Visit note: packaging and printing machine builder

The customer needs an AC servo motor to drive single axes through a belt pulley, coupling or gearbox. Forecast is 10,000 a year. The drive, cables and machine frame already exist.

**Must fit**
- Flange to IEC 60072 FF165, but 140 mm square: spigot 130 j6 x 3.5 mm, four 11 mm holes on 165 mm. M10 bolts go in from the motor's side.
- Shaft end 24 k6 x 50 mm, with an 8 x 7 mm key and M8 centre thread.
- M23 cable plugs, 8-contact power and 12-contact signal. At installation each must turn to the rear, to the front or outward.
- M4 earth lug on the outside of the casing.
- Drive: 400 V, limits settable up to 10 A continuous and 30 A peak. It reads a single-turn absolute encoder (16 sine/cosine periods and a data pair). It has its own temperature model and no sensor input.

**Must do**
- 9 Nm continuous at standstill, 27 Nm peak.
- 2 kW at 3,000 rpm; 3,500 rpm top speed.
- Shaft load 1,500 N radial at mid-length, 300 N axial. Bearings to last 10,000 h at full radial load and 3,000 rpm.
- Smooth at creep speed, for print register.
- IP54, including the shaft exit. No fan: paper dust blocks them. The steel machine frame takes heat from the flange.

**Room and mass**
- Body within the flange's 140 mm square. Connectors may stand above it, to 210 mm from the flange's lower edge with cables plugged in.
- 250 mm behind the flange face, over the connectors but without plugs.
- 10 kg at most.
- The encoder must be replaceable with the motor still on the machine.

**Our side**
We are a motor works with our own casting, stamping and winding. Coils must be machine-wound; we have no people for inserting them by hand.

The designer's answer:

**What the axis asks of the motor**

I rate the motor at 10.3 Nm standstill, 30.8 Nm peak and 7.6 Nm at 3,000 rpm (7.6 x 314 rad/s = 2.4 kW), with a top speed of 4,000 rpm. That leaves a tenth or more over each target. The worst mechanical case is 30.8 Nm with 1,500 N of belt pull, 25 mm ahead of the flange. Lengths below run back from the flange face.

**Torque within 250 mm and without a fan**

1. *Permanent magnets on the rotor.* The bore is 78 mm and the stack 60 mm. Standstill torque needs 10.3 / 0.039 = 264 N over 14,700 mm² of gap, or 18 kPa. An unventilated induction motor gives roughly half of that, so it needs about 60 mm more stack. Its connectors would then end near 283 mm.

2. *Twelve tooth coils, ten poles.* A distributed winding has overhangs of about 30 mm at each end, against about 15 mm here, link board included. The extra 30 mm uses up all the room behind the flange, and such coils are hard to insert without hand work.

3. *Loose teeth in a closed yoke.* The gap between tooth shoes is about 2.9 mm. A winding needle for 1.25 mm wire barely passes, and its path would stay empty of copper. So each tooth is wound by itself and slid into a dovetail. The closed yoke takes the shrink pressure.

4. *39 turns, four coils in series per phase.* This gives 1.2 Nm/A: 8.6 A at standstill and, before the iron saturates, 25.7 A at peak. The induced voltage is 1.2 x 314 / √3 = 218 V between phases at 3,000 rpm and 290 V at 4,000, which leaves the 400 V drive some reserve; the winding's own voltage drop under load must still be worked out. The wire carries 8.58 / 1.23 = 7 A/mm².

5. *Two magnet rows, 3° apart.* Twelve slots and ten poles cog 60 times a turn, every 6°. Half a period of stagger sets one row against the other. Crowned magnets soften the steps further.

6. *A glass bandage over the glued magnets.* At 4,000 rpm each 14 g magnet pulls 0.014 x 0.036 x 419² = 88 N. Ten of them load the 0.4 x 30 mm bandage to about 12 MPa. Free air gap over it is 0.6 mm.

**Carrying the belt and holding the rotor in place**

7. *A 6207 in front, a 6205 behind.* Their centres are 112 mm apart, and the belt acts 40.5 mm ahead of the front one. The front bearing carries 1,500 x 152.5 / 112 = 2,040 N, the rear one 540 N. With catalogue ratings of 25.7 to 27 kN, depending on the maker, the front one lasts 11,000 to 13,000 h. A 6206, near 19.5 kN, lasts about 4,900 h.

8. *A threaded ring clamps the front outer ring.* The wave washer preloads the bearings with about 200 N, but the axial load is 300 N. Without the clamp, an inward push moves the rotor. The rear ring slides, because aluminium outgrows the shaft by 112 x 10⁻⁵ x 80 = 0.09 mm at 100 °C. O-rings stop both outer rings from creeping in their warm seats.

9. *Shaft in C45.* Its weakest loaded section is the 23.5 mm relief at the shoulder: 37.5 Nm of bending gives 29 MPa and 30.8 Nm of torsion 12 MPa, before notch effects. Tripled for the notch, they combine to 108 MPa; C45 endures about 250 MPa in rotating bending. The key sees 2,570 N / (32 x 3 mm) = 27 MPa in the hub.

**A casing inside the 140 mm square**

10. *Flange and stator housing in one casting.* A separate front shield would add a joint between bearing and stator, which must be kept in line and sealed. Hollow corners leave about 13 mm of radius round each M10 bolt for a socket.

11. *The stator is shrunk in, 0.2 mm tight.* At 100 °C aluminium has outgrown steel by 0.1 mm, so half remains. Near 155 °C almost none is left, and epoxy on the lands carries the torque: 30.8 / 0.064 = 481 N over about 10,000 mm², or 0.05 MPa. Channels between the lands take the tie screws.

12. *Four M5 x 120 screws from the rear.* The housing's mouth is too thin for threads. The screws roll theirs in cored bosses behind the flange, with about 11 mm of engagement. Their heads lie inside the sealed chamber.

13. *Connectors above the encoder.* Their leads need a way inward, which the stator blocks further forward. Upright connectors would push plugs and cable bends past 210 mm, so they are angled. The encoder sits under its own cover, on a spring arm that follows the shaft's growth.

14. *Joints close metal on metal.* The stops set the squeeze: 20% on the 1 mm nitrile gasket, about a third on the cover's 2 mm sponge. At the shaft, a ring with 0.2 mm of radial gap and a grease groove stands ahead of the sealed bearing. It has no lip to wear or heat up.

**Making the pieces**

- Housing, rear housing, cover: die-cast A380, painted. Dies suit 10,000 a year and ask for draft and even walls. Fits on the two housings are cast with stock and turned; the cover needs no machining.
- Yoke and teeth: stamped and interlocked 0.35 mm M270-35A, thin because the field runs at 250 Hz. The teeth come from the middle of the yoke's strip.
- Rotor cores: stamped 0.5 mm M400-50A, bores ground.
- Bandages: glass tape wound over the magnets, soaked in epoxy and cured.
- Insulators: moulded PPS-GF40, with about 0.8 mm of wall beside the tooth.
- Coils: machine-wound on the capped teeth, then varnished.
- Link board: four heavy copper layers; it replaces hand-made joints between coils.
- Shaft: turned, milled and ground. The S355 bearing nut and aluminium shaft ring are turned from tube.
- Gaskets: cut on steel-rule dies.
- Bought: magnets, bearings, O-rings, wave washer, shim, circlip, key, encoder, connectors, clips, screws and their washers.

**Putting it together**

1. Cap and wind the teeth, slide them into the yoke with epoxy, and cure on a mandrel.
2. Solder on the link board with its phase leads, and varnish the whole.
3. Heat the housing to 200 °C and drop the stator in. When cold, cap the winding and bore the seat for the rear housing: shrinking spreads the mouth, and this joint has only 0.04 mm of play.
4. Press the cores on the shaft, glue and bandage the magnets, magnetise and balance. Press on the rear bearing.
5. Fit front O-ring, bearing and nut through the stator's bore. Guide the rotor in with a jig that resists the magnets and backs the inner ring.
6. Fit circlip and shaft ring from the front.
7. Put joint gasket, shim, wave washer and O-ring on the rear housing, pass the leads through its window, and screw it on.
8. Fit and align the encoder, then the connectors. Wire their inserts outside on the leads' slack, clip them in, and secure leads and earth.
9. Close the cover, test, and fit the key.

**Check against the brief**

| Target | Verdict |
|---|---|
| Flange, shaft end, M23 plugs, earth lug | Met: spigot 130 x 3.5 mm, 11 mm holes on 165 mm, shaft 24 x 50 mm, M23 x 1 threads; the earth lug has its seat and M4 hole, but its screw must still be added to the model |
| 9 Nm standstill, 2 kW at 3,000 rpm | To be tested for temperature; rated 10.3 Nm and 2.4 kW |
| 27 Nm peak | To be tested; rated 30.8 Nm |
| 3,500 rpm | To be tested; rated 4,000 rpm |
| 10 A and 30 A | 8.6 A met by calculation; peak to be tested, 25.7 A before saturation |
| Drive's encoder signals, no sensor | Met |
| 10,000 h with 1,500 N; 300 N axial | Met by calculation for fatigue: 11,000 to 13,000 h at full radial load; only about 10,000 to 12,000 h if 300 N also pulls outward all the time. Grease life at running temperature isn't shown, and must be worked out with the bearing maker |
| Smooth at creep speed | To be tested |
| IP54 | To be tested |
| No fan | Met |
| Body within 140 mm square | Met |
| 210 mm high | Met: 190 mm, plugs lie lower |
| 250 mm long | Met: 223 mm at the worst elbow angle; body 190 mm over its cover screws |
| 10 kg | To be weighed; estimate 8.8 kg |
| Cables rear, front, outward | Met, 246° each |
| Encoder change in place | Met for access, by the rear cover |
| Machine-wound coils | Met |

Weak spots still open: bearing life has little reserve at full belt load, so make and grease must be fixed before release. The winding relies on the drive's temperature model, which needs this motor's thermal data from the heat test, and the ratings on a frame that takes heat. A new encoder must be aligned to the phases again; a way to do this on the machine has yet to be worked out. Boring beside a finished winding needs capping and extraction.

design.py (build123d, millimetres) builds the pieces and their assembly, and ends with product, the parts list, where each made piece names the folder of its shop programs. Its other words: bodies: what moves as one, the first standing still; joins: how the copies of a body hold; joints: a tree, each at 0 in the pose drawn; after: joints that move first; holds_by: the pair that keeps a setting, or hand, or load; order: each copy with the way it comes from, and how far; show: about six seconds of the product at work; stands: false if it is held, hung or bolted down; mounted: what a wall, door or bench holds; along: threaded on before the wire is fixed; part_of: the larger machine; in_place: wound, tied or threaded where it sits; yearly: how many are made in a year; spec: the ratings, loads, sizes and flows of such a product; harnesses: wires and cables with their ends, holds and runs, cut to length. Part 1 of 2:

FILE: design.py
"""AC servo motor with a 140 flange: 12 slots, 10 poles, absolute encoder, two swivel connectors."""
from math import copysign, cos, radians, sin, sqrt, tan

from build123d import *


VOLTS, AMPS, TORQUE, SPEED = 400, 8.58, 10.3, 3000
# Pieces on the motor's axis: z runs back from the flange face, y is up.
# Flange: IEC 60072 FF165, spigot 130 j6
FLANGE, FLANGE_T, FLANGE_R = 140, 12, 11
BOLT_CIRCLE, BOLT_HOLE, BOLT_PAD = 165, 11, 18
SPIGOT_D, SPIGOT_H = 130, 3.5
RECESS_D, RECESS_DEEP, NOSE_D = 120, 2, 70
NOSE_Z = 0.8  # nose and shaft ring lie behind the shaft's shoulder, so that a seated hub runs clear
HALF = FLANGE / 2
# Body
LENGTH, SEAM, REAR_END = 187, 120, 181
NOTCH, NOTCH_R, EDGE_R = 45, 14, 3  # hollow corners behind the bolts
SIDE_FLAT, SIDE_DROP = 15, 3.5  # crowned sides
DRAFT = 0.5  # the outside narrows toward the seam
STOCK, CHAMFER, CAST_R = 0.5, 0.5, 0.6
EARTH_Z, EARTH_PAD, EARTH_PAD_R, EARTH_PAD_Y = 10.5, (14, 31), 2.5, 69.5
# Tapped holes: thread, tap drill, thread depth, drill depth
EARTH_TAP, COVER_TAP, ARM_TAP = (4, 3.3, 8, 11), (4, 3.3, 10, 13), (3, 2.5, 7, 9)
NOSE_TAP, TAIL_TAP, BASE_TAP = (8, 6.8, 19, 25), (4, 3.3, 10, 14), (3, 2.5, 6.5, 7.5)
# Inside the housing
FRONT_WALL, HUB_D, HUB_END, RIB, BOSS_END = 5.5, 84, 32, 3.5, 16
CHANNEL_WALL, LAND, TIE_SCREWS, TIE_L, TIE_THREAD, WASHER_T = 5, 15, (118.2, 71.8), 120, 22, 1
TIE_BOSS, TIE_Z, TIE_CORE, TIE_DEEP, TIE_FUNNEL = 11, 21, 4.8, 17, 6.5  # the tie screws roll their threads in cored holes
# Bearings, ISO 15: bore, inner ring, outside, width
FRONT_BEARING, REAR_BEARING = (35, 46.8, 72, 17), (25, 33.6, 52, 15)
FRONT_Z, REAR_Z = 7, 120
FRONT_BACK, REAR_BACK = FRONT_Z + FRONT_BEARING[3], REAR_Z + REAR_BEARING[3]
FRONT_SEAT, REAR_SEAT = FRONT_BEARING[2] + 0.01, REAR_BEARING[2] + 0.02  # H6, and G6 for the ring that slides
CORD, CORD_GROOVE, FRONT_CORD_Z, REAR_CORD_Z = 2, (1.6, 2.6), 19.5, 126  # O-rings keep the outer rings from creeping in warm seats
NUT_D, NUT_PITCH, NUT_BORE, NUT_H = 75, 1, 62, 8  # a threaded ring clamps the front bearing; it passes the stator's bore
NUT_RELIEF = (NUT_D + 0.4, FRONT_BACK - 0.5, FRONT_BACK + 1.5)  # diameter, from, to
SPANNER_CIRCLE, SPANNER_HOLE, SPANNER_HOLES = 68, 3, 4
SHAFT_GROOVE = (33, 1.6)  # DIN 471: diameter, width
SHAFT_CLIP_T, WAVE_H, SHIM_T = 1.5, 2.4, 0.5
REAR_FLOOR = REAR_BACK + WAVE_H + SHIM_T
# Shaft ring
RING_D, RING_H, RING_HOLE, RING_TIGHT = 62, 4, 35.4, 0.06
RING_STOP, RING_GROOVE = 60, (38, 1)  # the step that it is pressed against, and the grease groove in its bore
# Inside the rear housing
WALL, TOP_WALL, SHIELD_Z, FLOOR_Z = 3.5, 5, 124, 128
REGISTER_SEAT, REGISTER_SEAT_Z = 128.5, 115.5  # bored in the housing after the stator is shrunk in, which spreads the mouth
REGISTER_D, REGISTER_BORE, REGISTER_Z = REGISTER_SEAT - 0.04, 122, 116
REAR_HUB_D, REAR_HUB_Z, ENCODER_Z, SHAFT_HOLE = 60, 119, 142, 20
COVER_SCREWS, COVER_BOSS, COVER_PAD, COVER_T = (81, 131), 8.5, 7, 3
LIP_PLAY, LIP_T, LIP_H, LIP_SPAN, COVER_HOLLOW = 0.3, 1.8, 3.5, 112, 126
ROOF_RIB_W, ROOF_RIB_Y = 6, 58.5
WINDOW_R, WINDOW_W = 51, 12  # one window for the three phase leads
POST_D, PE_R, PE_TURN, LUG_T, SPRING_WASHER_T = 9, 37, 65, 0.8, 0.9
CLIP_W, CLIP_T, CLIP_REACH = 9, 1.2, 9
CLIPS = {"Power": (5.5, 0, 42, -24), "Signal": (2.5, -110, -22, -39)}  # bore, turn, and x and y of the post
PE_AT, POSTS_AT = (PE_R * cos(radians(PE_TURN)), PE_R * sin(radians(PE_TURN))), [clip[2:] for clip in CLIPS.values()]
# Both joints close metal on metal, and leave these gaps for rubber and foam
GASKET_T, GASKET_GAP, STOP_D, FOAM_T, FOAM_GAP = 1, 0.8, 132, 2, 1.35
JOINT_Z, COVER_Z = SEAM + GASKET_GAP, REAR_END + FOAM_GAP
# Shaft end: IEC 60072 24 k6 x 50, DIN 6885 key, DIN 332 D centre
SHAFT_D, SHAFT_OUT, NOSE_CONE = 24, 50, 12.2
KEY, KEY_DEEP, KEY_TURN = (40, 8, 7), 4, 225
KEYWAY = KEY[1] - 0.03  # P9
# Inner shaft
COLLAR_D, CORE_BORE, NECK_D, STUB_D, SHAFT_END, TAIL_CONE = 44, 40, 31, 10, 154, 6.7
BEARING_TIGHT, CORE_TIGHT, STUB_PLAY, LEAD_IN = 0.01, 0.035, 0.02, 3
RELIEF_W, RELIEF_DEEP = 2, 0.25
# Stator
SLOTS, STATOR_D, STATOR_BORE = 12, 128, 78
STATOR_TIGHT = 0.2  # shrink fit: half of it is left at 100 C, and holds 100 Nm
STACK_Z, STACK = 45, 60
TOOTH, SHOE_X, SHOE_W, YOKE_X = 9.5, 40.5, 17.4, 57
DOVETAIL_NECK, DOVETAIL_W, DOVETAIL_DEEP, DOVETAIL_R, DOVETAIL_PLAY = 6, 8, 2.2, 0.4, 0.02
LINER, CAP_T, CAP_H, CHEEK, PEG_W, PEG_H = 1.2, 2, 12, 2, 3, 2.5
COIL_X = (SHOE_X + LINER, YOKE_X - 1.6)  # from cheek to cheek
SKIRT = STACK / 2 - 0.25  # the two insulators of a tooth leave room for a stack that is one sheet short
SLOT_COAT = 0.12  # epoxy, which covers the iron at their joint
COIL_GAP = 2  # between the coils of a slot; each tooth is wound by itself, and then slid into the yoke
TURNS, WIRE, LEAD_R, LEAD_TURN = 39, 1.25, 52.5, 10  # four coils in series give 1.2 Nm/A with hot magnets
BOARD_D, BOARD_HOLE, BOARD_T, PAD_HOLE, PHASE_HOLE = 116, 80, 1.6, 1.6, 1.9
SLOT_PITCH, STACK_END = 360 / SLOTS, STACK_Z + STACK
BOARD_Z = STACK_END + CAP_H
BOARD_NOTCH, BOARD_NOTCH_R = (4.8, PEG_W + 0.3), 0.5  # centred on the rim, for the insulators' pegs
PHASE_TURNS = (0, 60, 90)  # the leads U, V and W leave the board over the first coil of their own phase
PHASE_PADS = [(LEAD_R * cos(radians(turn)), LEAD_R * sin(radians(turn))) for turn in PHASE_TURNS]
# Rotor
POLES, ROWS, STAGGER = 10, 2, 3
CORE_FLAT, MAGNET_W, MAGNET_T, CROWN_R, BANDAGE_T = 34, 19.5, 4, 20, 0.4
BALANCE_R, BALANCE_HOLE = 26, 4
ROW = STACK / ROWS
# Encoder
ENCODER_D, ENCODER_H, ARM_R, ARM_T, ARM_TURN, ENCODER_HUB_H = 44, 22, 35, 0.5, 30, 20
ENCODER_SOCKET = (0, -24, 16)
ENCODER_FLOAT = 1  # room under its body, which follows the shaft on the spring arm
# Connectors: M23 x 1 angled receptacles; z is up from the seat, the barrel points along y
PORT_X, PORT_Z, PORT_D, SEAT_Y, SEAT, SEAT_R = 17.5, 161, 14, 68.8, 31, 3.5
BASE, BASE_H, BASE_TAPER, BASE_SCREWS, NECK = 29, 10.5, 2, 22.6, 22
SEAL_D, SEAL_BORE = 24, 19  # in a groove under the base, which bears on the bare seat and is earthed by it
ELBOW_W, ELBOW_R, ELBOW_Z, ELBOW_BACK, BARREL_Z = 27.5, 15.5, 14, 37, 33.5
ROOF_FRONT, ROOF_BACK = 51, 47.5
BARREL_D, BARREL_BORE, THREAD_Y, BARREL_END = 26, 20, 52, 61
INSERT_Y, INSERT_L, PIN_L, PIN_CUP = 34, 14, 26, 2
GRIP_Y, GRIP_L, GRIP_BORE, GRIP_LAP = 14, 4, 18, 4  # a cap behind each insert covers the joints and grips the wires
SWIVEL = 18
SWING = 33  # past straight back and straight ahead, until an elbow meets its neighbour
POWER_PINS = [(-2.6, 5), (2.6, 5), (-6, 0.6), (6, 0.6)]  # pin patterns
SPARE_PINS = [(-5, -4), (-1.8, -6), (1.8, -6), (5, -4)]
SIGNAL_PINS = [(p.position.X, p.position.Y) for p in [*PolarLocations(6.5, 9), *PolarLocations(2.3, 3)]]

# The shaft from nose to tail: diameter, from, to
STEPS = [(SHAFT_D, -SHAFT_OUT, 0), (FRONT_BEARING[0] + BEARING_TIGHT, 0, FRONT_BACK), (COLLAR_D, FRONT_BACK, STACK_Z),
         (CORE_BORE + CORE_TIGHT, STACK_Z, STACK_END + LEAD_IN), (NECK_D, STACK_END + LEAD_IN, REAR_Z),
         (REAR_BEARING[0] + BEARING_TIGHT, REAR_Z, REAR_BACK), (STUB_D - STUB_PLAY, REAR_BACK, SHAFT_END)]
RELIEFS = {0: -RELIEF_W, 1: FRONT_BACK - RELIEF_W, 3: STACK_Z, 5: REAR_Z, 6: REAR_BACK}  # ground steps, and where their reliefs start
UP, DOWN = (Align.CENTER, Align.CENTER, Align.MIN), (Align.CENTER, Align.CENTER, Align.MAX)


def level(z):
    return Plane.XY.offset(z)


def top(y, z):
    """A plane on top of the motor; its own y points at the flange."""
    return Plane((0, y, z), x_dir=(1, 0, 0), z_dir=(0, 1, 0))


def tube(outer, inner, z0, z1):
    with BuildPart() as part:
        with BuildSketch(level(z0)):
            Circle(outer / 2)
            if inner:
                Circle(inner / 2, mode=Mode.SUBTRACT)
        extrude(amount=z1 - z0)
    return part.part


def cone(d, z0, z1, draft, tip_r=0):
    """A cast boss or core, d across at z0, that narrows toward z1."""
    with BuildPart() as part:
        with BuildSketch(Plane.XZ):
            Polygon((0, z0), (d / 2, z0), (d / 2 - abs(z1 - z0) * tan(radians(draft)), z1), (0, z1), align=None)
            if tip_r:
                fillet(vertices().sort_by_distance((d / 2, z1))[0], tip_r)
        revolve()
    return part.part


def drafted(section, z0, z1, draft, tip_r=0):
    """The same for any outline; a core's rounded tip leaves a fillet in the casting."""
    with BuildPart() as part:
        for face in (Pos(Z=z0) * section).faces():
            prism = Solid.extrude(face, (0, 0, z1 - z0))
            add(prism.draft(prism.faces() - prism.faces().filter_by(Plane.XY), level(z0), copysign(draft, z1 - z0)))
        if tip_r:
            fillet(part.edges().filter_by_position(Axis.Z, z1 - 0.1, z1 + 0.1), tip_r)
    return part.part


def bore(d, mouth, floor):
    """A bored seat with its lead-in."""
    with BuildPart() as part:
        with BuildSketch(Plane.XZ):
            Polygon((0, mouth), (d / 2 + CHAMFER, mouth), (d / 2, mouth + copysign(CHAMFER, floor - mouth)), (d / 2, floor),
                    (0, floor), align=None)
        revolve()
    return part.part


def tapped(thread, drill, thread_deep, drill_deep):
    """A blind tapped hole, down from z = 0."""
    with BuildPart() as part:
        with BuildSketch(Plane.XZ):
            Polygon((0, 0), (thread / 2, 0), (thread / 2, -thread_deep), (drill / 2, -thread_deep), (drill / 2, -drill_deep),
                    (0, -drill_deep - drill / 2 / tan(radians(70))), align=None)
        revolve()
    return part.part


def cord_groove(seat, z):
    """The groove for an O-ring in a bearing's seat: diameter, from, to."""
    return seat + 2 * CORD_GROOVE[0], z - CORD_GROOVE[1] / 2, z + CORD_GROOVE[1] / 2


def body_section(inset=0):
    half, notch = HALF - inset, NOTCH - inset
    brow = (half - SIDE_DROP * ((notch - SIDE_FLAT) / (NOTCH - SIDE_FLAT)) ** 2, notch)
    with BuildSketch() as section:
        with BuildLine():
            Polyline(brow, (notch, notch), (notch, half), (0, half), (0, 0), (half, 0), (half, SIDE_FLAT))
            TangentArc((half, SIDE_FLAT), brow, tangent=(0, 1))
        make_face()
        for corner, radius in (((notch, notch), NOTCH_R + inset), ((notch, half), EDGE_R), (brow, EDGE_R)):
            fillet(section.vertices().sort_by_distance(corner)[0], radius)
        mirror(about=Plane.YZ)
        mirror(about=Plane.XZ)
    return section.sketch


def rim_section(z):
    """The body's outline at z."""
    with BuildSketch() as section:
        add(body_section())
        offset(amount=(abs(z - SEAM) - SEAM) * tan(radians(DRAFT)))
    return section.sketch


def channel_section():
    """Eight lands carry the stator; the channels between them keep the wall even and take the tie screws."""
    side, out = NOTCH - CHANNEL_WALL, HALF - CHANNEL_WALL
    with BuildSketch() as section:
        Polygon((LAND, NOTCH), (side, NOTCH), (side, out), (LAND, out), align=None)
        Polygon((NOTCH, LAND), (out + 0.5, LAND), (out - 1.2, side), (NOTCH, side), align=None)
        fillet(section.vertices(), 2)
        mirror(about=Plane.YZ)
        mirror(about=Plane.XZ)
    return section.sketch


def chamber_section():
    """The encoder chamber, with four bosses for the cover, and ribs that keep the connectors' screw holes blind."""
    with BuildSketch() as section:
        add(body_section(WALL))
        with Locations((0, HALF)):
            Rectangle(FLANGE, 2 * TOP_WALL, mode=Mode.SUBTRACT)
        with GridLocations(*COVER_SCREWS, 2, 2):
            Circle(COVER_BOSS / 2, mode=Mode.SUBTRACT)
        fillet(section.vertices(Select.LAST), 1.5)
        with Locations((0, HALF)), GridLocations(2 * PORT_X, 0, 2, 1), GridLocations(BASE_SCREWS, 0, 2, 1):
            SlotOverall(2 * (HALF - ROOF_RIB_Y), ROOF_RIB_W, rotation=90, mode=Mode.SUBTRACT)
        fillet(section.vertices(Select.LAST).group_by(Axis.Y)[-1], 1.5)
    return section.sketch


def housing_casting():
    with BuildSketch() as hollow:  # behind the flange, round the four bolt pads
        Rectangle(FLANGE - 5, FLANGE - 5)
        with PolarLocations(BOLT_CIRCLE / 2 + BOLT_PAD / sqrt(2), 4, 45, rotate=False):
            RectangleRounded(2 * BOLT_PAD, 2 * BOLT_PAD, BOLT_PAD / 2, mode=Mode.SUBTRACT)
        Rectangle(FLANGE, 2 * NOTCH - 4, mode=Mode.SUBTRACT)
    with BuildSketch() as tie_bosses, GridLocations(TIE_SCREWS[0] + 3, TIE_SCREWS[1] + 3, 2, 2):
        RectangleRounded(TIE_BOSS, TIE_BOSS, 4.5)
    with BuildSketch() as boss, Locations((0, HALF - 9)):  # for the earth hole
        RectangleRounded(6, 12, 2.5)
    with BuildSketch() as ribs:
        with PolarLocations((HUB_D + STATOR_D) / 4, 4, 45):
            Rectangle((STATOR_D - HUB_D) / 2 + 3, RIB)
    with BuildPart() as part:
        with BuildSketch(level(-STOCK)):
            RectangleRounded(FLANGE, FLANGE, FLANGE_R)
        extrude(amount=FLANGE_T + STOCK, taper=DRAFT)
        add(drafted(hollow.sketch, FLANGE_T, FRONT_WALL, 3), mode=Mode.SUBTRACT)
        add(drafted(body_section(), -STOCK, SEAM + STOCK, DRAFT))
        with BuildSketch(Plane.XZ):  # spigot
            Polygon((RECESS_D / 2 - 2, -STOCK), (RECESS_D / 2 - 2, -SPIGOT_H - STOCK), (SPIGOT_D / 2 + STOCK, -SPIGOT_H - STOCK),
                    (SPIGOT_D / 2 + STOCK + 0.2, -STOCK), align=None)
        revolve()
        with BuildSketch(Plane.XZ):  # recess between spigot and nose
            Polygon((0, NOSE_Z - STOCK), (NOSE_D / 2 - STOCK, NOSE_Z - STOCK), (NOSE_D / 2 + RECESS_DEEP - NOSE_Z, RECESS_DEEP),
                    (RECESS_D / 2 - RECESS_DEEP, RECESS_DEEP), (RECESS_D / 2 + RECESS_DEEP, -2 * SPIGOT_H - RECESS_DEEP), (0, -SPIGOT_H), align=None)
            fillet(vertices().group_by(Axis.Y)[-1], 1)
        revolve(mode=Mode.SUBTRACT)
        add(cone(STATOR_D - 2 * STOCK, SEAM + STOCK, FRONT_WALL, DRAFT, CAST_R), mode=Mode.SUBTRACT)
        add(drafted(channel_section(), SEAM + STOCK, FRONT_WALL, DRAFT, CAST_R), mode=Mode.SUBTRACT)
        add(cone(HUB_D, FRONT_WALL, HUB_END, 1.5))
        fillet(part.edges(Select.LAST).sort_by(Axis.Z)[0], 1)
        add(drafted(tie_bosses.sketch, FRONT_WALL, TIE_Z, 1.5))
        add([drafted(boss.sketch, FRONT_WALL, BOSS_END, 1.5), drafted(ribs.sketch, FRONT_WALL, BOSS_END, 2)])
        add(cone(FRONT_BEARING[2] - STOCK, HUB_END, FRONT_Z + STOCK, 1.5), mode=Mode.SUBTRACT)
        add(cone(NUT_D - NUT_PITCH - 2 * STOCK, HUB_END, FRONT_BACK, 2), mode=Mode.SUBTRACT)
        add(cone(RING_STOP - STOCK, FRONT_Z + STOCK, -STOCK, 2), mode=Mode.SUBTRACT)
        add(cone(RING_D - STOCK, -STOCK, NOSE_Z + RING_H - STOCK, 3), mode=Mode.SUBTRACT)
        with GridLocations(*TIE_SCREWS, 2, 2):
            add([cone(TIE_CORE, TIE_Z, TIE_Z - TIE_DEEP, 0.8), cone(TIE_FUNNEL, TIE_Z, TIE_Z - 2, 45)], mode=Mode.SUBTRACT)
        with PolarLocations(BOLT_CIRCLE / 2, 4, 45):
            add(cone(BOLT_HOLE - STOCK, FLANGE_T, -STOCK, 2), mode=Mode.SUBTRACT)
    return part.part


def make_housing():
    with BuildPart() as part:
        add(housing_casting())
        split(bisect_by=level(SEAM), keep=Keep.BOTTOM)
        split(bisect_by=level(-SPIGOT_H))
        with BuildSketch(Plane.XZ):  # flange face and spigot
            Polygon((SPIGOT_D / 2 - CHAMFER, -SPIGOT_H), (SPIGOT_D / 2, CHAMFER - SPIGOT_H), (SPIGOT_D / 2, 0), (FLANGE, 0),
                    (FLANGE, -SPIGOT_H), align=None)
        revolve(mode=Mode.SUBTRACT)
        add([tube(NOSE_D + 4, 0, 0, NOSE_Z), bore(RING_D, NOSE_Z, NOSE_Z + RING_H), tube(RING_STOP, 0, 0, FRONT_BACK)], mode=Mode.SUBTRACT)
        add([bore(FRONT_SEAT, NUT_RELIEF[1], FRONT_Z), tube(NUT_D, 0, FRONT_BACK, HUB_END)], mode=Mode.SUBTRACT)
        for d, *ends in (NUT_RELIEF, cord_groove(FRONT_SEAT, FRONT_CORD_Z)):
            add(tube(d, 0, *ends), mode=Mode.SUBTRACT)
        add(bore(STATOR_D, SEAM, STACK_Z), mode=Mode.SUBTRACT)
        add([tube(REGISTER_SEAT, 0, REGISTER_SEAT_Z, SEAM), cone(REGISTER_SEAT, REGISTER_SEAT_Z, REGISTER_SEAT_Z - CHAMFER, 45)], mode=Mode.SUBTRACT)
        with PolarLocations(BOLT_CIRCLE / 2, 4, 45):
            Hole(BOLT_HOLE / 2)
        with BuildSketch(top(EARTH_PAD_Y, EARTH_Z)) as pad:  # seat for an earth lug
            Rectangle(EARTH_PAD[0], EARTH_PAD[1] - EARTH_PAD[0] / 2, align=(Align.CENTER, Align.MAX))
            fillet(pad.vertices().group_by(Axis.Y)[0], EARTH_PAD_R)
            Circle(EARTH_PAD[0] / 2)
        extrude(amount=1, mode=Mode.SUBTRACT)
        with Locations(top(EARTH_PAD_Y, EARTH_Z)):
            add(tapped(*EARTH_TAP), mode=Mode.SUBTRACT)
    return part.part


def rear_casting():
    with BuildSketch() as hub:  # bearing hub, lugs for the encoder's arm and the earth screw, and posts for the clips
        Circle(REAR_HUB_D / 2)
        with PolarLocations(ARM_R - 4, 3, ARM_TURN):
            SlotCenterToCenter(8, 7)
        with PolarLocations(PE_R - 5, 1, PE_TURN):
            SlotCenterToCenter(10, POST_D)
        with Locations(*POSTS_AT):
            Circle(POST_D / 2)
    with BuildSketch() as window:
        with BuildLine() as middle:
            CenterArc((0, 0), WINDOW_R, PHASE_TURNS[0], PHASE_TURNS[-1] - PHASE_TURNS[0])
        SlotArc(middle.edge(), WINDOW_W)
    with BuildPart() as part:
        add(drafted(rim_section(REAR_END + STOCK), REAR_END + STOCK, JOINT_Z - STOCK, DRAFT))
        add([cone(REGISTER_SEAT + 3 * STOCK, JOINT_Z, REGISTER_Z - STOCK, 2), cone(STOP_D + 2 * STOCK, JOINT_Z, SEAM - STOCK, 5)])
        add(cone(REGISTER_BORE, REGISTER_Z - STOCK, SHIELD_Z, 3), mode=Mode.SUBTRACT)
        add(cone(REAR_HUB_D, SHIELD_Z, REAR_HUB_Z, 5))
        fillet(part.edges().filter_by(GeomType.CIRCLE).filter_by_position(Axis.Z, SHIELD_Z - 0.1, SHIELD_Z + 0.1), 1)
        add(drafted(chamber_section(), REAR_END + STOCK, FLOOR_Z, 0.7, CAST_R), mode=Mode.SUBTRACT)
        add(drafted(hub.sketch, FLOOR_Z, ENCODER_Z, 1.5))
        fillet(part.edges(Select.LAST).filter_by_position(Axis.Z, FLOOR_Z - 0.1, FLOOR_Z + 0.1), CAST_R)
        add(cone(REAR_BEARING[2] - STOCK, REAR_HUB_Z, REAR_FLOOR - STOCK, 2), mode=Mode.SUBTRACT)
        add(cone(REAR_HUB_D + 3, ENCODER_Z, ENCODER_Z - ENCODER_FLOAT, 10), mode=Mode.SUBTRACT)
        add(cone(SHAFT_HOLE + 1, ENCODER_Z, REAR_BACK, 4), mode=Mode.SUBTRACT)
        add(drafted(window.sketch, FLOOR_Z, SHIELD_Z, 5), mode=Mode.SUBTRACT)
        with GridLocations(*TIE_SCREWS, 2, 2):
            add(cone(6.2, SEAM - STOCK, FLOOR_Z, 2.5), mode=Mode.SUBTRACT)
    return part.part


def make_rear_housing():
    with BuildPart() as part:
        add(rear_casting())
        split(bisect_by=level(REGISTER_Z))
        split(bisect_by=level(REAR_END), keep=Keep.BOTTOM)
        with BuildSketch(Plane.XZ):  # register, stop and joint face
            Polygon((REGISTER_D / 2 - CHAMFER, REGISTER_Z), (REGISTER_D / 2, REGISTER_Z + CHAMFER), (REGISTER_D / 2, SEAM),
                    (STOP_D / 2, SEAM), (STOP_D / 2, JOINT_Z), (FLANGE, JOINT_Z), (FLANGE, REGISTER_Z), align=None)
        revolve(mode=Mode.SUBTRACT)
        d, *ends = cord_groove(REAR_SEAT, REAR_CORD_Z)
        add([bore(REAR_SEAT, REAR_HUB_Z, REAR_FLOOR), tube(d, 0, *ends)], mode=Mode.SUBTRACT)
        with Locations(level(REAR_END)), GridLocations(*COVER_SCREWS, 2, 2):
            add(tapped(*COVER_TAP), mode=Mode.SUBTRACT)
        with Locations(level(ENCODER_Z)):
            with PolarLocations(ARM_R, 3, ARM_TURN):
                add(tapped(*ARM_TAP), mode=Mode.SUBTRACT)
            with Locations(PE_AT, *POSTS_AT):
                add(tapped(*EARTH_TAP), mode=Mode.SUBTRACT)
        with BuildSketch(top(SEAT_Y, PORT_Z)), GridLocations(2 * PORT_X, 0, 2, 1):  # connector seats
            RectangleRounded(SEAT, SEAT, SEAT_R)
        extrude(amount=2, mode=Mode.SUBTRACT)
        with Locations(top(SEAT_Y, PORT_Z)), GridLocations(2 * PORT_X, 0, 2, 1):
            CounterSinkHole(PORT_D / 2, PORT_D / 2 + CHAMFER, 2 * TOP_WALL, 90)
            with GridLocations(BASE_SCREWS, BASE_SCREWS, 2, 2):
                add(tapped(*BASE_TAP), mode=Mode.SUBTRACT)
    return part.part


def pad_section(play=0):
    """The four corners at which the cover bears on the rim."""
    with BuildSketch() as section, GridLocations(2 * NOTCH - 1, FLANGE - 1, 2, 2):
        Circle(COVER_PAD + play)
    return section.sketch


def make_cover():
    with BuildSketch() as pads:
        add(rim_section(REAR_END))
        offset(amount=-0.1)
        add(pad_section(), mode=Mode.INTERSECT)
    with BuildSketch() as lips:  # they locate the gasket, and the cover in the chamber
        add(body_section(WALL + LIP_PLAY))
        add(body_section(WALL + LIP_PLAY + LIP_T), mode=Mode.SUBTRACT)
        Rectangle(FLANGE, LIP_SPAN, mode=Mode.INTERSECT)
    with BuildPart() as part:
        extrude(rim_section(REAR_END), LENGTH - COVER_Z, taper=3)
        fillet(part.edges().group_by(Axis.Z)[-1], 1)
        add(cone(COVER_HOLLOW, 0, LENGTH - COVER_Z - COVER_T, 7, CAST_R), mode=Mode.SUBTRACT)
        add([drafted(pads.sketch, 0, -FOAM_GAP, 5), drafted(lips.sketch, 0, -LIP_H, 5)])
        with GridLocations(*COVER_SCREWS, 2, 2):
            add(cone(4.9, -FOAM_GAP, LENGTH - COVER_Z, 2), mode=Mode.SUBTRACT)
    return part.part


def make_joint_gasket():
    with BuildPart() as part:
        with BuildSketch():
            add(rim_section(SEAM))
            Circle(STOP_D / 2 + 0.2, mode=Mode.SUBTRACT)
            with GridLocations(*TIE_SCREWS, 2, 2):
                Circle(5.5, mode=Mode.SUBTRACT)
            fillet(vertices(Select.LAST), 1.5)
        extrude(amount=GASKET_T)
    return part.part


def make_cover_gasket():
    with BuildPart() as part:
        with BuildSketch():
            add(rim_section(REAR_END))
            add(chamber_section(), mode=Mode.SUBTRACT)
            with GridLocations(*COVER_SCREWS, 2, 2):
                Circle(4.2 / 2, mode=Mode.SUBTRACT)
            add(pad_section(0.2), mode=Mode.SUBTRACT)
        extrude(amount=FOAM_T)
    return part.part


def make_shaft():
    with BuildPart() as part:
        with BuildSketch(Plane.XZ) as profile:
            Polygon((0, -SHAFT_OUT), *[(d / 2, z) for d, *ends in STEPS for z in ends], (0, SHAFT_END), align=None)
            corners = [(d / 2, z0) for d, z0, _ in STEPS[:3]] + [(d / 2, z1) for d, _, z1 in STEPS[2:]]
            chamfer([profile.vertices().sort_by_distance(c)[0] for c in corners], CHAMFER)
            r, end = STEPS[3][0] / 2, STEPS[3][2]  # lead-in for the rotor cores
            Polygon((r, end - LEAD_IN), (r, end), (r - CHAMFER, end), align=None, mode=Mode.SUBTRACT)
        revolve()
        for step, z in RELIEFS.items():
            add(tube(COLLAR_D, STEPS[step][0] - 2 * RELIEF_DEEP, z, z + RELIEF_W), mode=Mode.SUBTRACT)
        add(tube(COLLAR_D, SHAFT_GROOVE[0], FRONT_Z - SHAFT_GROOVE[1], FRONT_Z), mode=Mode.SUBTRACT)
        for end, hole, mouth in ((level(-SHAFT_OUT).reverse(), NOSE_TAP, NOSE_CONE), (level(SHAFT_END), TAIL_TAP, TAIL_CONE)):
            with Locations(end):
                add([tapped(*hole), cone(mouth, 0, -mouth / 2, 30)], mode=Mode.SUBTRACT)
        with BuildSketch(Plane.YZ.offset(SHAFT_D / 2 - KEY_DEEP)), Locations((0, -SHAFT_OUT / 2)):
            SlotOverall(KEY[0], KEYWAY, rotation=90)
        extrude(amount=KEY[2], mode=Mode.SUBTRACT)
    return part.part


def make_shaft_ring():
    """A gap seal: two close lands round the shaft, with grease in the groove between them."""
    with BuildPart() as part:
        add(tube(RING_D + RING_TIGHT, 0, 0, RING_H))
        chamfer(part.edges().sort_by(Axis.Z)[-1], CHAMFER)
        Hole(RING_HOLE / 2)
        add(tube(RING_GROOVE[0], 0, (RING_H - RING_GROOVE[1]) / 2, (RING_H + RING_GROOVE[1]) / 2), mode=Mode.SUBTRACT)
    return part.part


def make_bearing_nut():
    """M75 x 1, for a pin spanner; it bears on the outer ring at z = 0."""
    with BuildPart() as part:
        add(tube(NUT_D, 0, 0, NUT_H))
        chamfer(part.edges().sort_by(Axis.Z)[0], NUT_PITCH)
        Hole(NUT_BORE / 2)
        with PolarLocations(SPANNER_CIRCLE / 2, SPANNER_HOLES):
            Hole(SPANNER_HOLE / 2)
    return part.part


def slot_middle(x):
    """From the middle of a tooth across to the middle of the slot, at x along the tooth."""
    return x * tan(radians(SLOT_PITCH / 2))


def dovetail_section(play=0):
    with BuildSketch() as section:
        half = [(YOKE_X, DOVETAIL_NECK / 2 + play), (YOKE_X + DOVETAIL_DEEP + play, DOVETAIL_W / 2 + play)]
        Polygon(*[(x, -y) for x, y in half], *reversed(half), align=None)
        fillet(section.vertices().group_by(Axis.X)[-1], DOVETAIL_R)
    return section.sketch


def make_stator_yoke():
    """A closed ring, with a flat and a dovetail slot for each tooth."""
    with BuildPart() as part:
        with BuildSketch():
            Circle((STATOR_D + STATOR_TIGHT) / 2)
            RegularPolygon(YOKE_X, SLOTS, major_radius=False, rotation=SLOT_PITCH / 2, mode=Mode.SUBTRACT)
            with PolarLocations(0, SLOTS):
                add(dovetail_section(DOVETAIL_PLAY), mode=Mode.SUBTRACT)
        extrude(amount=STACK)
    return part.part


def make_stator_tooth():
    with BuildPart() as part:
        with BuildSketch():
            Rectangle(YOKE_X, TOOTH, align=(Align.MIN, Align.CENTER))
            Rectangle(SHOE_X, SHOE_W, align=(Align.MIN, Align.CENTER))
            Circle(STATOR_BORE / 2, mode=Mode.SUBTRACT)
            add(dovetail_section())
        extrude(amount=STACK)
    return part.part


def tooth_room():
    """What the insulator leaves free for tooth, shoe and yoke."""
    flare = SKIRT * tan(radians(DRAFT)) + SLOT_COAT
    with BuildPart() as part:
        with BuildSketch(level(-SKIRT)), Locations(((SHOE_X + YOKE_X) / 2, 0)):
            Rectangle(90, 50)
            Rectangle(YOKE_X - SHOE_X - 2 * flare, 50, mode=Mode.SUBTRACT)
            Rectangle(90, TOOTH + 2 * flare)
        extrude(amount=SKIRT, taper=DRAFT)
    return part.part


def make_insulator():
    """A cap for one end of a tooth (z = 0); its skirts line half of the slots' length."""
    with BuildPart() as part:
        with BuildSketch(level(-SKIRT)), Locations(((SHOE_X + YOKE_X) / 2, 0)):
            Rectangle(YOKE_X - SHOE_X, TOOTH + 2 * LINER)
        extrude(amount=SKIRT + CAP_T, taper=DRAFT)
        fillet(part.edges().group_by(Axis.Z)[-1].filter_by(Axis.X), CAP_T)
        with BuildSketch(level(-SKIRT)):  # cheeks
            for x, back, gap in zip(COIL_X, (Align.MAX, Align.MIN), (0.6, 0)):
                with Locations((x, 0)):
                    Rectangle(CHEEK, 2 * slot_middle(x - CHEEK) - gap, align=(back, Align.CENTER))
        extrude(amount=SKIRT + CAP_H, taper=DRAFT)
        with BuildSketch(level(CAP_H)), Locations((YOKE_X - LINER / 2, 0)):  # peg for the link board
            Rectangle(LINER, PEG_W)
        extrude(amount=PEG_H, taper=2)
        split(bisect_by=Plane.YZ.offset(YOKE_X - SLOT_COAT).rotated((0, -DRAFT, 0)), keep=Keep.BOTTOM)  # passes through the yoke
        add(tooth_room(), mode=Mode.SUBTRACT)
    return part.part


def make_coil():
    eye = (TOOTH + 2 * LINER, STACK + 2 * CAP_T, CAP_T)
    with BuildPart() as part:
        for x in COIL_X:
            build = slot_middle(x) - (COIL_GAP + eye[0]) / 2
            with BuildSketch(Plane.YZ.offset(x)):
                RectangleRounded(eye[0] + 2 * build, eye[1] + 2 * build, eye[2] + build)
        loft(ruled=True)
        with BuildSketch(Plane.YZ):
            RectangleRounded(*eye)
        extrude(amount=YOKE_X, mode=Mode.SUBTRACT)
        with Locations(Rot(Z=-LEAD_TURN), Rot(Z=LEAD_TURN)), Locations((LEAD_R, 0, STACK / 2)):  # start and finish of the wire
            Cylinder(WIRE / 2, CAP_H + BOARD_T + 1, align=UP)
    return part.part


def make_link_board():
    """Joins the coils in series and in star, and takes the three phase leads."""
    with BuildPart() as part:
        with BuildSketch():
            Circle(BOARD_D / 2)
            Circle(BOARD_HOLE / 2, mode=Mode.SUBTRACT)
            for turn in (-LEAD_TURN, LEAD_TURN):
                with PolarLocations(LEAD_R, SLOTS, turn):
                    Circle(PAD_HOLE / 2, mode=Mode.SUBTRACT)
            with Locations(*PHASE_PADS):
                Circle(PHASE_HOLE / 2, mode=Mode.SUBTRACT)
            with PolarLocations(BOARD_D / 2, SLOTS):
                RectangleRounded(*BOARD_NOTCH, BOARD_NOTCH_R, mode=Mode.SUBTRACT)
        extrude(amount=BOARD_T)
    return part.part


def make_rotor_core():
    """Its holes for balancing putty lie half the stagger off the poles: the second core is turned over, and pins through them set it."""
    with BuildPart() as part:
        with BuildSketch():
            RegularPolygon(CORE_FLAT + 0.8, POLES, major_radius=False, rotation=180 / POLES)
            with PolarLocations(CORE_FLAT, POLES):  # magnet seats between locating ribs
                Rectangle(MAGNET_T, MAGNET_W + 0.2, align=(Align.MIN, Align.CENTER), mode=Mode.SUBTRACT)
            with PolarLocations(BALANCE_R, POLES, STAGGER / 2):
                Circle(BALANCE_HOLE / 2, mode=Mode.SUBTRACT)
            Circle(CORE_BORE / 2, mode=Mode.SUBTRACT)
        extrude(amount=ROW)
    return part.part


def make_bandage():
    """Glass tape over one row of magnets, taut from crown to crown."""
    with BuildPart() as part:
        for over, mode in ((BANDAGE_T, Mode.ADD), (0, Mode.SUBTRACT)):
            with BuildSketch():
                RegularPolygon(CORE_FLAT + MAGNET_T - CROWN_R, POLES)
                offset(amount=CROWN_R + over)
            extrude(amount=ROW, mode=mode)
    return part.part


# Bought parts
def make_magnet():
    with BuildPart() as part:
        with BuildSketch():
            Rectangle(2 * MAGNET_T, MAGNET_W, align=(Align.MIN, Align.CENTER))
            with Locations(Location((MAGNET_T - CROWN_R, 0), 180)):
                Circle(CROWN_R, mode=Mode.INTERSECT)
        extrude(amount=ROW)
    return part.part


def make_inner_ring(bore_d, ring_d, _, width):
    return tube(ring_d, bore_d, 0, width)


def make_outer_ring(_, ring_d, outside, width):
    with BuildPart() as part:
        add(tube(outside, ring_d + 0.4, 0, width))
        chamfer(part.edges().filter_by(GeomType.CIRCLE).group_by(Edge.radius)[-1], 0.6)
    return part.part


def make_o_ring(bore_d):
    with BuildPart() as part:
        Torus((bore_d + CORD) / 2, CORD / 2)
    return part.part


def make_clip(d):
    """A P-clip, closed; its screw stands at the origin, and the wires run along y."""
    with BuildPart() as part:
        with BuildSketch(Plane.XZ):
            with Locations((CLIP_REACH, 0)):
                Rectangle(CLIP_REACH + CLIP_W / 2, CLIP_T, align=(Align.MAX, Align.MIN))
            with Locations((CLIP_REACH, d / 2 + CLIP_T)):
                Circle(d / 2 + CLIP_T)
                Circle(d / 2, mode=Mode.SUBTRACT)
        extrude(amount=CLIP_W / 2, both=True)
        fillet(part.edges().filter_by(Axis.Z).group_by(Axis.X)[0], 3)
        Hole(4.3 / 2)
    return part.part


def make_shaft_circlip():
    inner, wide, lug, hole, gap = SHAFT_GROOVE[0] / 2, 3.9, 5.6, 2.5, 5
    with BuildPart() as part:
        with BuildSketch():
            with Locations((0, 0.2 * wide)):
                Circle(inner + 0.8 * wide)
            with Locations((0, -sqrt((inner + lug - hole) ** 2 - gap**2))), GridLocations(2 * gap, 0, 2, 1):
                Circle(hole + 0.2)
                Circle(hole / 2, mode=Mode.SUBTRACT)
            Circle(inner, mode=Mode.SUBTRACT)
            Rectangle(gap, 2 * inner, align=(Align.CENTER, Align.MAX), mode=Mode.SUBTRACT)
        extrude(amount=SHAFT_CLIP_T)
    return part.part


def make_wave_washer():
    thick = 0.7
    wave, turns = (WAVE_H - thick) / 2, [radians(10 * i) for i in range(36)]
    rims = [Edge.make_spline([(d / 2 * cos(a), d / 2 * sin(a), wave + wave * cos(3 * a)) for a in turns], periodic=True) for d in (42, 51.6)]
    with BuildPart() as part:
        extrude(Face.make_surface_from_curves(*rims), amount=thick, dir=(0, 0, 1))
    return part.part


def make_spring_washer():
    with BuildPart() as part:
        add(tube(7.6, 4.6, 0, SPRING_WASHER_T))
        with Locations(Location((3.8, 0, SPRING_WASHER_T / 2), (30, 0, 0))):
            Box(3.8, 0.3, 4 * SPRING_WASHER_T, mode=Mode.SUBTRACT)
    return part.part


def make_shim():
    return tube(51.8, 42, 0, SHIM_T)


def make_tie_washer():
    return tube(9, 5.3, 0, WASHER_T)


def make_key():
    with BuildPart() as part:
        with BuildSketch():
            SlotOverall(*KEY[:2])
        extrude(amount=KEY[2])
        chamfer(part.edges().filter_by(Plane.XY), 0.3)
    return part.part


def make_cap_screw(d, length):
    head, socket = {4: (7, 3), 5: (8.5, 4)}[d]
    with BuildPart() as part:
        Cylinder(head / 2, d, align=UP)
        Cylinder(d / 2, length, align=DOWN)
        chamfer([part.edges().sort_by(Axis.Z)[i] for i in (0, -1)], 0.1 * d)
        with BuildSketch(level(d)):
            RegularPolygon(socket / 2, 6, major_radius=False)
        extrude(amount=-0.55 * d, mode=Mode.SUBTRACT)
    return part.part


def make_pan_screw(d, length):
    head, high = {3: (5.6, 2.4), 4: (8, 3.1)}[d]
    with BuildPart() as part:
        Cylinder(head / 2, high, align=UP)
        fillet(part.edges().sort_by(Axis.Z)[-1], high / 2)
        Cylinder(d / 2, length, align=DOWN)
        chamfer(part.edges().sort_by(Axis.Z)[0], 0.12 * d)
        with Locations(level(high)), PolarLocations(0, 2, angular_range=180):
            Box(0.5 * head, 0.2 * d, 0.6 * high, align=DOWN, mode=Mode.SUBTRACT)
    return part.part


def make_encoder():
    with BuildPart() as part:
        with BuildSketch():  # spring arm
            Circle(ENCODER_D / 2)
            with PolarLocations(ARM_R / 2, 3, ARM_TURN):
                SlotCenterToCenter(ARM_R, 7)
            with PolarLocations(ARM_R, 3, ARM_TURN):
                Circle(3.4 / 2, mode=Mode.SUBTRACT)
        extrude(amount=ARM_T)
        Cylinder(ENCODER_D / 2, ENCODER_H, align=UP)
        chamfer(part.edges().sort_by(Axis.Z)[-1], 1)
        with Locations(ENCODER_SOCKET):
            Box(15, 6, 6, align=(Align.CENTER, Align.MIN, Align.CENTER))
        Hole(8.2)
    return part.part


def make_encoder_hub():
    with BuildPart() as part:
        add(tube(16, 4.5, 0, ENCODER_HUB_H))
        Cylinder(STUB_D / 2, SHAFT_END - ENCODER_Z, align=UP, mode=Mode.SUBTRACT)
    return part.part


def make_connector_seal():
    return tube(SEAL_D, SEAL_BORE, 0, GASKET_T)


def make_connector_base():
    with BuildPart() as part:
        with BuildSketch():
            RectangleRounded(BASE, BASE, 1.5)
        extrude(amount=BASE_H, taper=BASE_TAPER)
        chamfer(part.edges().group_by(Axis.Z)[-1], 0.6)
        Hole(PORT_D / 2 + 1)
        with GridLocations(BASE_SCREWS, BASE_SCREWS, 2, 2):
            Hole(3.2 / 2)
        add([tube(NECK + 0.1, 0, 3, BASE_H), tube(SEAL_D + 1.5, SEAL_BORE - 1.2, 0, GASKET_GAP)], mode=Mode.SUBTRACT)
    return part.part


def barrel_plane(y):
    """Across the barrel; its own z points to the mouth."""
    return Plane((0, y, BARREL_Z), x_dir=(-1, 0, 0), z_dir=(0, 1, 0))


def make_elbow():
    with BuildPart() as part:
        for y, roof in ((-ELBOW_R - 1, ROOF_FRONT), (ELBOW_BACK, ROOF_BACK)):  # the arched roof falls toward the barrel
            with BuildSketch(Plane.XZ.offset(-y)):
                with Locations((0, roof - ELBOW_R)):
                    Circle(ELBOW_R)
                    Rectangle(ELBOW_W, roof - ELBOW_R - ELBOW_Z, align=(Align.CENTER, Align.MAX))
                    Rectangle(ELBOW_W, 2 * BARREL_Z, mode=Mode.INTERSECT)
        loft(ruled=True)
        fillet(part.edges().filter_by(Axis.X).group_by(Axis.Z)[0].sort_by(Axis.Y)[-1], 7)
        with BuildSketch():  # the round front meets the arch in a mitre
            Circle(ELBOW_R)
            Rectangle(2 * ELBOW_R, ELBOW_BACK, align=(Align.CENTER, Align.MIN))
        extrude(amount=2 * BARREL_Z, mode=Mode.INTERSECT)
        add(tube(NECK, 0, 3, ELBOW_Z))
        add(tube(PORT_D + 4, 0, 0, BARREL_Z), mode=Mode.SUBTRACT)  # way for the wires
        with Locations(barrel_plane(0)):
            Sphere(BARREL_BORE / 2 + 0.5, mode=Mode.SUBTRACT)
            add([tube(BARREL_BORE, 0, 0, ELBOW_BACK), tube(23, 0, INSERT_Y - 2, ELBOW_BACK)], mode=Mode.SUBTRACT)
    return part.part


def make_barrel():
    with BuildPart() as part:
        add([tube(23, 0, INSERT_Y - 2, BARREL_END), tube(BARREL_D, 0, ELBOW_BACK, THREAD_Y)])
        chamfer(part.edges().filter_by(GeomType.CIRCLE).sort_by(Axis.Z)[-1], CHAMFER)
        add(tube(BARREL_D, BARREL_D - 1, THREAD_Y - 3, THREAD_Y - 2), mode=Mode.SUBTRACT)
        Hole(BARREL_BORE / 2, BARREL_END)
        with Locations((0, BARREL_BORE / 2, INSERT_Y)):  # key for insert and plug
            Box(2, 2, BARREL_END - INSERT_Y - 1, align=UP)
    return part.part


def make_insert(*patterns):
    with BuildPart() as part:
        add([tube(GRIP_BORE, 0, 0, GRIP_LAP), tube(BARREL_BORE, 0, GRIP_LAP, INSERT_L)])
        with Locations((0, BARREL_BORE / 2)):
            Box(2, 2, INSERT_L, align=UP, mode=Mode.SUBTRACT)
        for d, places in patterns:
            with Locations(*places):
                Hole(d / 2)
    return part.part


def make_power_insert():
    with BuildPart() as part:
        add(make_insert((2, POWER_PINS), (1, SPARE_PINS)))
        add(make_earth_spring(), mode=Mode.SUBTRACT)
    return part.part


def make_wire_grip(d):
    with BuildPart() as part:
        add(tube(BARREL_BORE - 0.2, d, GRIP_Y - INSERT_Y, GRIP_LAP))
        add(tube(GRIP_BORE, 0, GRIP_Y + GRIP_L - INSERT_Y, GRIP_LAP), mode=Mode.SUBTRACT)
        fillet(part.edges().filter_by(GeomType.CIRCLE).group_by(Edge.radius)[0], 1)
        with Locations((0, BARREL_BORE / 2, GRIP_LAP)):  # passes the barrel's key
            Box(2.4, 3, INSERT_Y, align=DOWN, mode=Mode.SUBTRACT)
    return part.part


def make_earth_spring():
    """Lies in the power insert, and bonds its earth pin to the barrel."""
    pin = Vector(POWER_PINS[1])
    with BuildPart() as part:
        with BuildSketch(level(INSERT_L / 2)):
            SlotCenterPoint(1.5 * pin, pin, 3)
            Circle(BARREL_BORE / 2, mode=Mode.INTERSECT)
            with Locations(pin):
                Circle(1, mode=Mode.SUBTRACT)
        extrude(amount=0.8)
    return part.part


def make_pin(d):
    with BuildPart() as part:
        add(tube(d, 0, -PIN_CUP, PIN_L - PIN_CUP))
        fillet(part.edges().sort_by(Axis.Z)[-1], 0.4 * d)
    return part.part


def at(z=0, turn=0, x=0, y=0):
    """A place on the motor, which lies along the product's y."""
    return Plane((0, 0, HALF), x_dir=(-1, 0, 0), z_dir=(0, 1, 0)).location * Location((x, y, z), (0, 0, turn))

SEATS = [Location((side * PORT_X, PORT_Z, HALF + SEAT_Y)) for side in (-1, 1)]  # power, signal
ELBOWS = [seat * Rot(Z=SWIVEL) for seat in SEATS]
POWER, SIGNAL = [elbow * barrel_plane(INSERT_Y).location for elbow in ELBOWS]
POSTS = {name: at(ENCODER_Z, *clip[1:]) for name, clip in CLIPS.items()}
PE_SEAT = at(ENCODER_Z, 0, *PE_AT)

if __name__ == "__main__":
    teeth = [at(STACK_Z + STACK / 2, k * SLOT_PITCH) for k in range(SLOTS)]
    rows = [at(STACK_Z + k * ROW, k * STAGGER) for k in range(ROWS)]
    squeeze = (GASKET_GAP - GASKET_T) / 2
    iron, insulator, coil, core, magnet = make_stator_tooth(), make_insulator(), make_coil(), make_rotor_core(), make_magnet()
    seal, base, elbow, barrel = make_connector_seal(), make_connector_base(), make_elbow(), make_barrel()
    thick_pin, thin_pin = make_pin(2), make_pin(1)
    tie_screw, cover_screw, arm_screw, base_screw = make_cap_screw(5, TIE_L), make_pan_screw(4, 14), make_pan_screw(3, 6), make_pan_screw(3, 16)
    assembly = Compound(children=[
        at() * make_housing(),  # Housing-1
        at() * make_rear_housing(),  # Rear housing-1
        at(COVER_Z) * make_cover(),  # Cover-1
        at(COVER_Z - FOAM_T) * make_cover_gasket(),  # Cover gasket-1
        at(SEAM + squeeze) * make_joint_gasket(),  # Joint gasket-1
        at(NOSE_Z) * make_shaft_ring(),  # Shaft ring-1
        at(STACK_Z) * make_stator_yoke(),  # Stator yoke-1
        *[tooth * Pos(Z=-STACK / 2) * iron for tooth in teeth],  # Stator tooth
        *[tooth * Rot(X=flip) * Pos(Z=STACK / 2) * insulator for tooth in teeth for flip in (180, 0)],  # Insulator
        *[tooth * coil for tooth in teeth],  # Coil
        at(BOARD_Z) * make_link_board(),  # Link board-1
        at(0, KEY_TURN) * make_shaft(),  # Shaft-1
        at(-SHAFT_OUT / 2, KEY_TURN) * Location((SHAFT_D / 2 - KEY_DEEP, 0, 0), (0, 90, 0)) * make_key(),  # Key-1
        *[row * Location((0, 0, k * ROW), (180 * k, 0, 0)) * core for k, row in enumerate(rows)],  # Rotor core
        *[row * pole * magnet for row in rows for pole in PolarLocations(CORE_FLAT, POLES)],  # Magnet
        *[row * make_bandage() for row in rows],  # Bandage
        at(FRONT_Z) * make_inner_ring(*FRONT_BEARING),  # Front bearing inner ring-1
        at(FRONT_Z) * make_outer_ring(*FRONT_BEARING),  # Front bearing outer ring-1
        at(REAR_Z) * make_inner_ring(*REAR_BEARING),  # Rear bearing inner ring-1
        at(REAR_Z) * make_outer_ring(*REAR_BEARING),  # Rear bearing outer ring-1
        at(FRONT_CORD_Z) * make_o_ring(FRONT_BEARING[2]),  # Front O-ring-1
        at(REAR_CORD_Z) * make_o_ring(REAR_BEARING[2]),  # Rear O-ring-1
        at(FRONT_BACK) * make_bearing_nut(),  # Bearing nut-1
        at(FRONT_Z - SHAFT_CLIP_T) * make_shaft_circlip(),  # Shaft circlip-1
        at(REAR_BACK) * make_wave_washer(),  # Wave washer-1
        at(REAR_BACK + WAVE_H) * make_shim(),  # Shim-1
        at(ENCODER_Z) * make_encoder(),  # Encoder-1
        at(ENCODER_Z) * make_encoder_hub(),  # Encoder hub-1
        at(ENCODER_Z + ENCODER_HUB_H) * make_cap_screw(4, 16),  # Hub screw-1
        *[at(ENCODER_Z + ARM_T) * p * arm_screw for p in PolarLocations(ARM_R, 3, ARM_TURN)],  # Arm screw
        *[at(FLOOR_Z) * p * make_tie_washer() for p in GridLocations(*TIE_SCREWS, 2, 2)],  # Tie washer
        *[at(FLOOR_Z + WASHER_T) * p * tie_screw for p in GridLocations(*TIE_SCREWS, 2, 2)],  # Tie screw
        *[at(LENGTH) * p * cover_screw for p in GridLocations(*COVER_SCREWS, 2, 2)],  # Cover screw
        PE_SEAT * Pos(Z=LUG_T) * make_spring_washer(),  # Spring washer-1
        PE_SEAT * Pos(Z=LUG_T + SPRING_WASHER_T) * make_pan_screw(4, 8),  # Earth screw-1
        POSTS["Power"] * make_clip(CLIPS["Power"][0]),  # Power clip-1
        POSTS["Signal"] * make_clip(CLIPS["Signal"][0]),  # Signal clip-1
        *[post * Pos(Z=CLIP_T) * make_pan_screw(4, 8) for post in POSTS.values()],  # Clip screw
        *[seat * Pos(Z=squeeze) * seal for seat in SEATS],  # Connector seal
        *[seat * base for seat in SEATS],  # Connector base
        *[seat * Pos(Z=BASE_H) * p * base_screw for seat in SEATS for p in GridLocations(BASE_SCREWS, BASE_SCREWS, 2, 2)],  # Base screw
        *[place * elbow for place in ELBOWS],  # Elbow
        *[place * barrel_plane(0).location * barrel for place in ELBOWS],  # Barrel
        POWER * make_power_insert(),  # Power insert-1
        POWER * make_earth_spring(),  # Earth spring-1
        SIGNAL * make_insert((1, SIGNAL_PINS)),  # Signal insert-1
        POWER * make_wire_grip(CLIPS["Power"][0]),  # Power wire grip-1
        SIGNAL * make_wire_grip(CLIPS["Signal"][0]),  # Signal wire grip-1
        *[POWER * Pos(p) * thick_pin for p in POWER_PINS],  # Power pin
        *[POWER * Pos(p) * thin_pin for p in SPARE_PINS],  # Spare pin
        *[SIGNAL * Pos(p) * thin_pin for p in SIGNAL_PINS],  # Signal pin
    ])


def copies(name, count):
    return [f"{name}-{k + 1}" for k in range(count)]


def point(place, *local):
    return list((place * Pos(*local)).position)


def made(folder, material, finish):
    return {"folder": folder, "material": material, "finish": finish}


def bought(name, material, finish, grams, **more):
    return {"bought": name, "material": material, "finish": finish, "grams": grams, **more}


def nut_thread(male, z0, z1):
    return {"male": male, "d": NUT_D, "pitch": NUT_PITCH, "from": [0, 0, z0], "to": [0, 0, z1]}


def put(names, way, travel):
    return {"put": names, "from": way, "travel": travel}


def contacts(insert, place, pins):
    """The solder cups behind a connector's insert."""
    return {"on": insert, "by": "solder", "at": point(place, 0, 0, -PIN_CUP), "out": [-v for v in MOUTH],
            "pins": {str(k): point(place, *pin, -PIN_CUP) for k, pin in enumerate(pins, 1)}}


def holds(name, elbow):
    """A clip in the chamber and a grip in the elbow; the wires between them take the twist of the swivel."""
    post = POSTS[name]
    return {"clip": {"by": f"{name} clip-1", "at": point(post, CLIP_REACH, 0, CLIPS[name][0] / 2 + CLIP_T), "along": list(post.y_axis.direction)},
            "grip": {"by": f"{name} wire grip-1", "at": point(elbow, 0, GRIP_Y + GRIP_L / 2, BARREL_Z), "along": MOUTH}}


FRONT, BACK, ABOVE = [0, -1, 0], [0, 1, 0], [0, 0, 1]
MOUTH = [-sin(radians(SWIVEL)), cos(radians(SWIVEL)), 0]
BLACK = "#262626 paint"
RECEPTACLE = "M23 angled receptacle, friction swivel with earth contact, flange with seal, IP67"
POWER_INSERT = "M23 power insert with earth spring and wire grip, 4 + 4 pins, 630 V 30 A"
SIGNAL_INSERT = "M23 signal insert with wire grip, 12 pins, 160 V 7 A"
FRONT_UNIT, REAR_UNIT = "sealed ball bearing 6207-2RS, 35 x 72 x 17", "sealed ball bearing 6205-2RS, 25 x 52 x 15"
ENCODER = "motor feedback encoder, capacitive, single-turn absolute, 16 sin/cos periods, 7 to 12 V 0.5 W"
POWER_SET = ["Power insert-1", "Power wire grip-1", "Earth spring-1", *copies("Power pin", 4), *copies("Spare pin", 4)]
SIGNAL_SET = ["Signal insert-1", "Signal wire grip-1", *copies("Signal pin", 12)]
MAGNETS = [(f"Magnet-{row * POLES + k + 1}", row + 1, radians(row * STAGGER + k * 360 / POLES)) for row in range(ROWS) for k in range(POLES)]
SIGNALS = {"+10V": "red", "GND": "blue", "SIN": "white", "REFSIN": "brown", "COS": "pink", "REFCOS": "black", "DATA+": "grey", "DATA-": "green"}
TEETH = range(1, SLOTS + 1)

product = {
    "name": "AC servo motor, 140 flange",
    "yearly": 10000,
    "pieces": {
        "Housing": {**made("housing", "aluminium A380", BLACK), "threads": [nut_thread(False, NUT_RELIEF[2], HUB_END)]},
        "Rear housing": made("rear_housing", "aluminium A380", BLACK),
        "Cover": made("cover", "aluminium A380", BLACK),
        "Cover gasket": made("cover_gasket", "foam", "black rubber"),  # closed-cell silicone sponge, self-adhesive on one face
        "Joint gasket": made("joint_gasket", "rubber NBR", "black rubber"),
        "Shaft": made("shaft", "steel C45", "bright steel"),
        "Shaft ring": made("shaft_ring", "aluminium 6061-T6", "aluminium"),  # grows with the housing, and stays tight
        "Bearing nut": {**made("bearing_nut", "structural steel S355", "blackened steel"), "threads": [nut_thread(True, 0, NUT_H)]},
        "Stator yoke": made("stator_yoke", "electrical steel M270-35A", "steel"),
        "Stator tooth": made("stator_tooth", "electrical steel M270-35A", "steel"),
        "Insulator": made("insulator", "PPS-GF40", "beige plastic"),
        "Coil": made("coil", "copper winding", "copper"),
        "Link board": made("link_board", "FR4", "green plastic"),
        "Rotor core": made("rotor_core", "electrical steel M400-50A", "steel"),
        "Magnet": bought("sintered magnet NdFeB N40UH, loaf 19.5 x 30 x 4, nickel plated", "magnet NdFeB", "nickel", 14),
        "Bandage": made("bandage", "insulation winding", "#c9b777 plastic"),
        "Front bearing inner ring": bought(FRONT_UNIT, "bearing steel 100Cr6", "bright steel", 100),
        "Front bearing outer ring": bought(FRONT_UNIT, "bearing steel 100Cr6", "bright steel", 190),
        "Rear bearing inner ring": bought(REAR_UNIT, "bearing steel 100Cr6", "bright steel", 45),
        "Rear bearing outer ring": bought(REAR_UNIT, "bearing steel 100Cr6", "bright steel", 85),
        "Front O-ring": {"bought": "ORING 72x2", "material": "rubber FKM"},
        "Rear O-ring": {"bought": "ORING 52x2", "material": "rubber FKM"},
        "Shaft circlip": bought("shaft circlip DIN 471 35 x 1.5, groove 33 x 1.6", "spring steel", "blackened spring steel", 4, flexible=True),
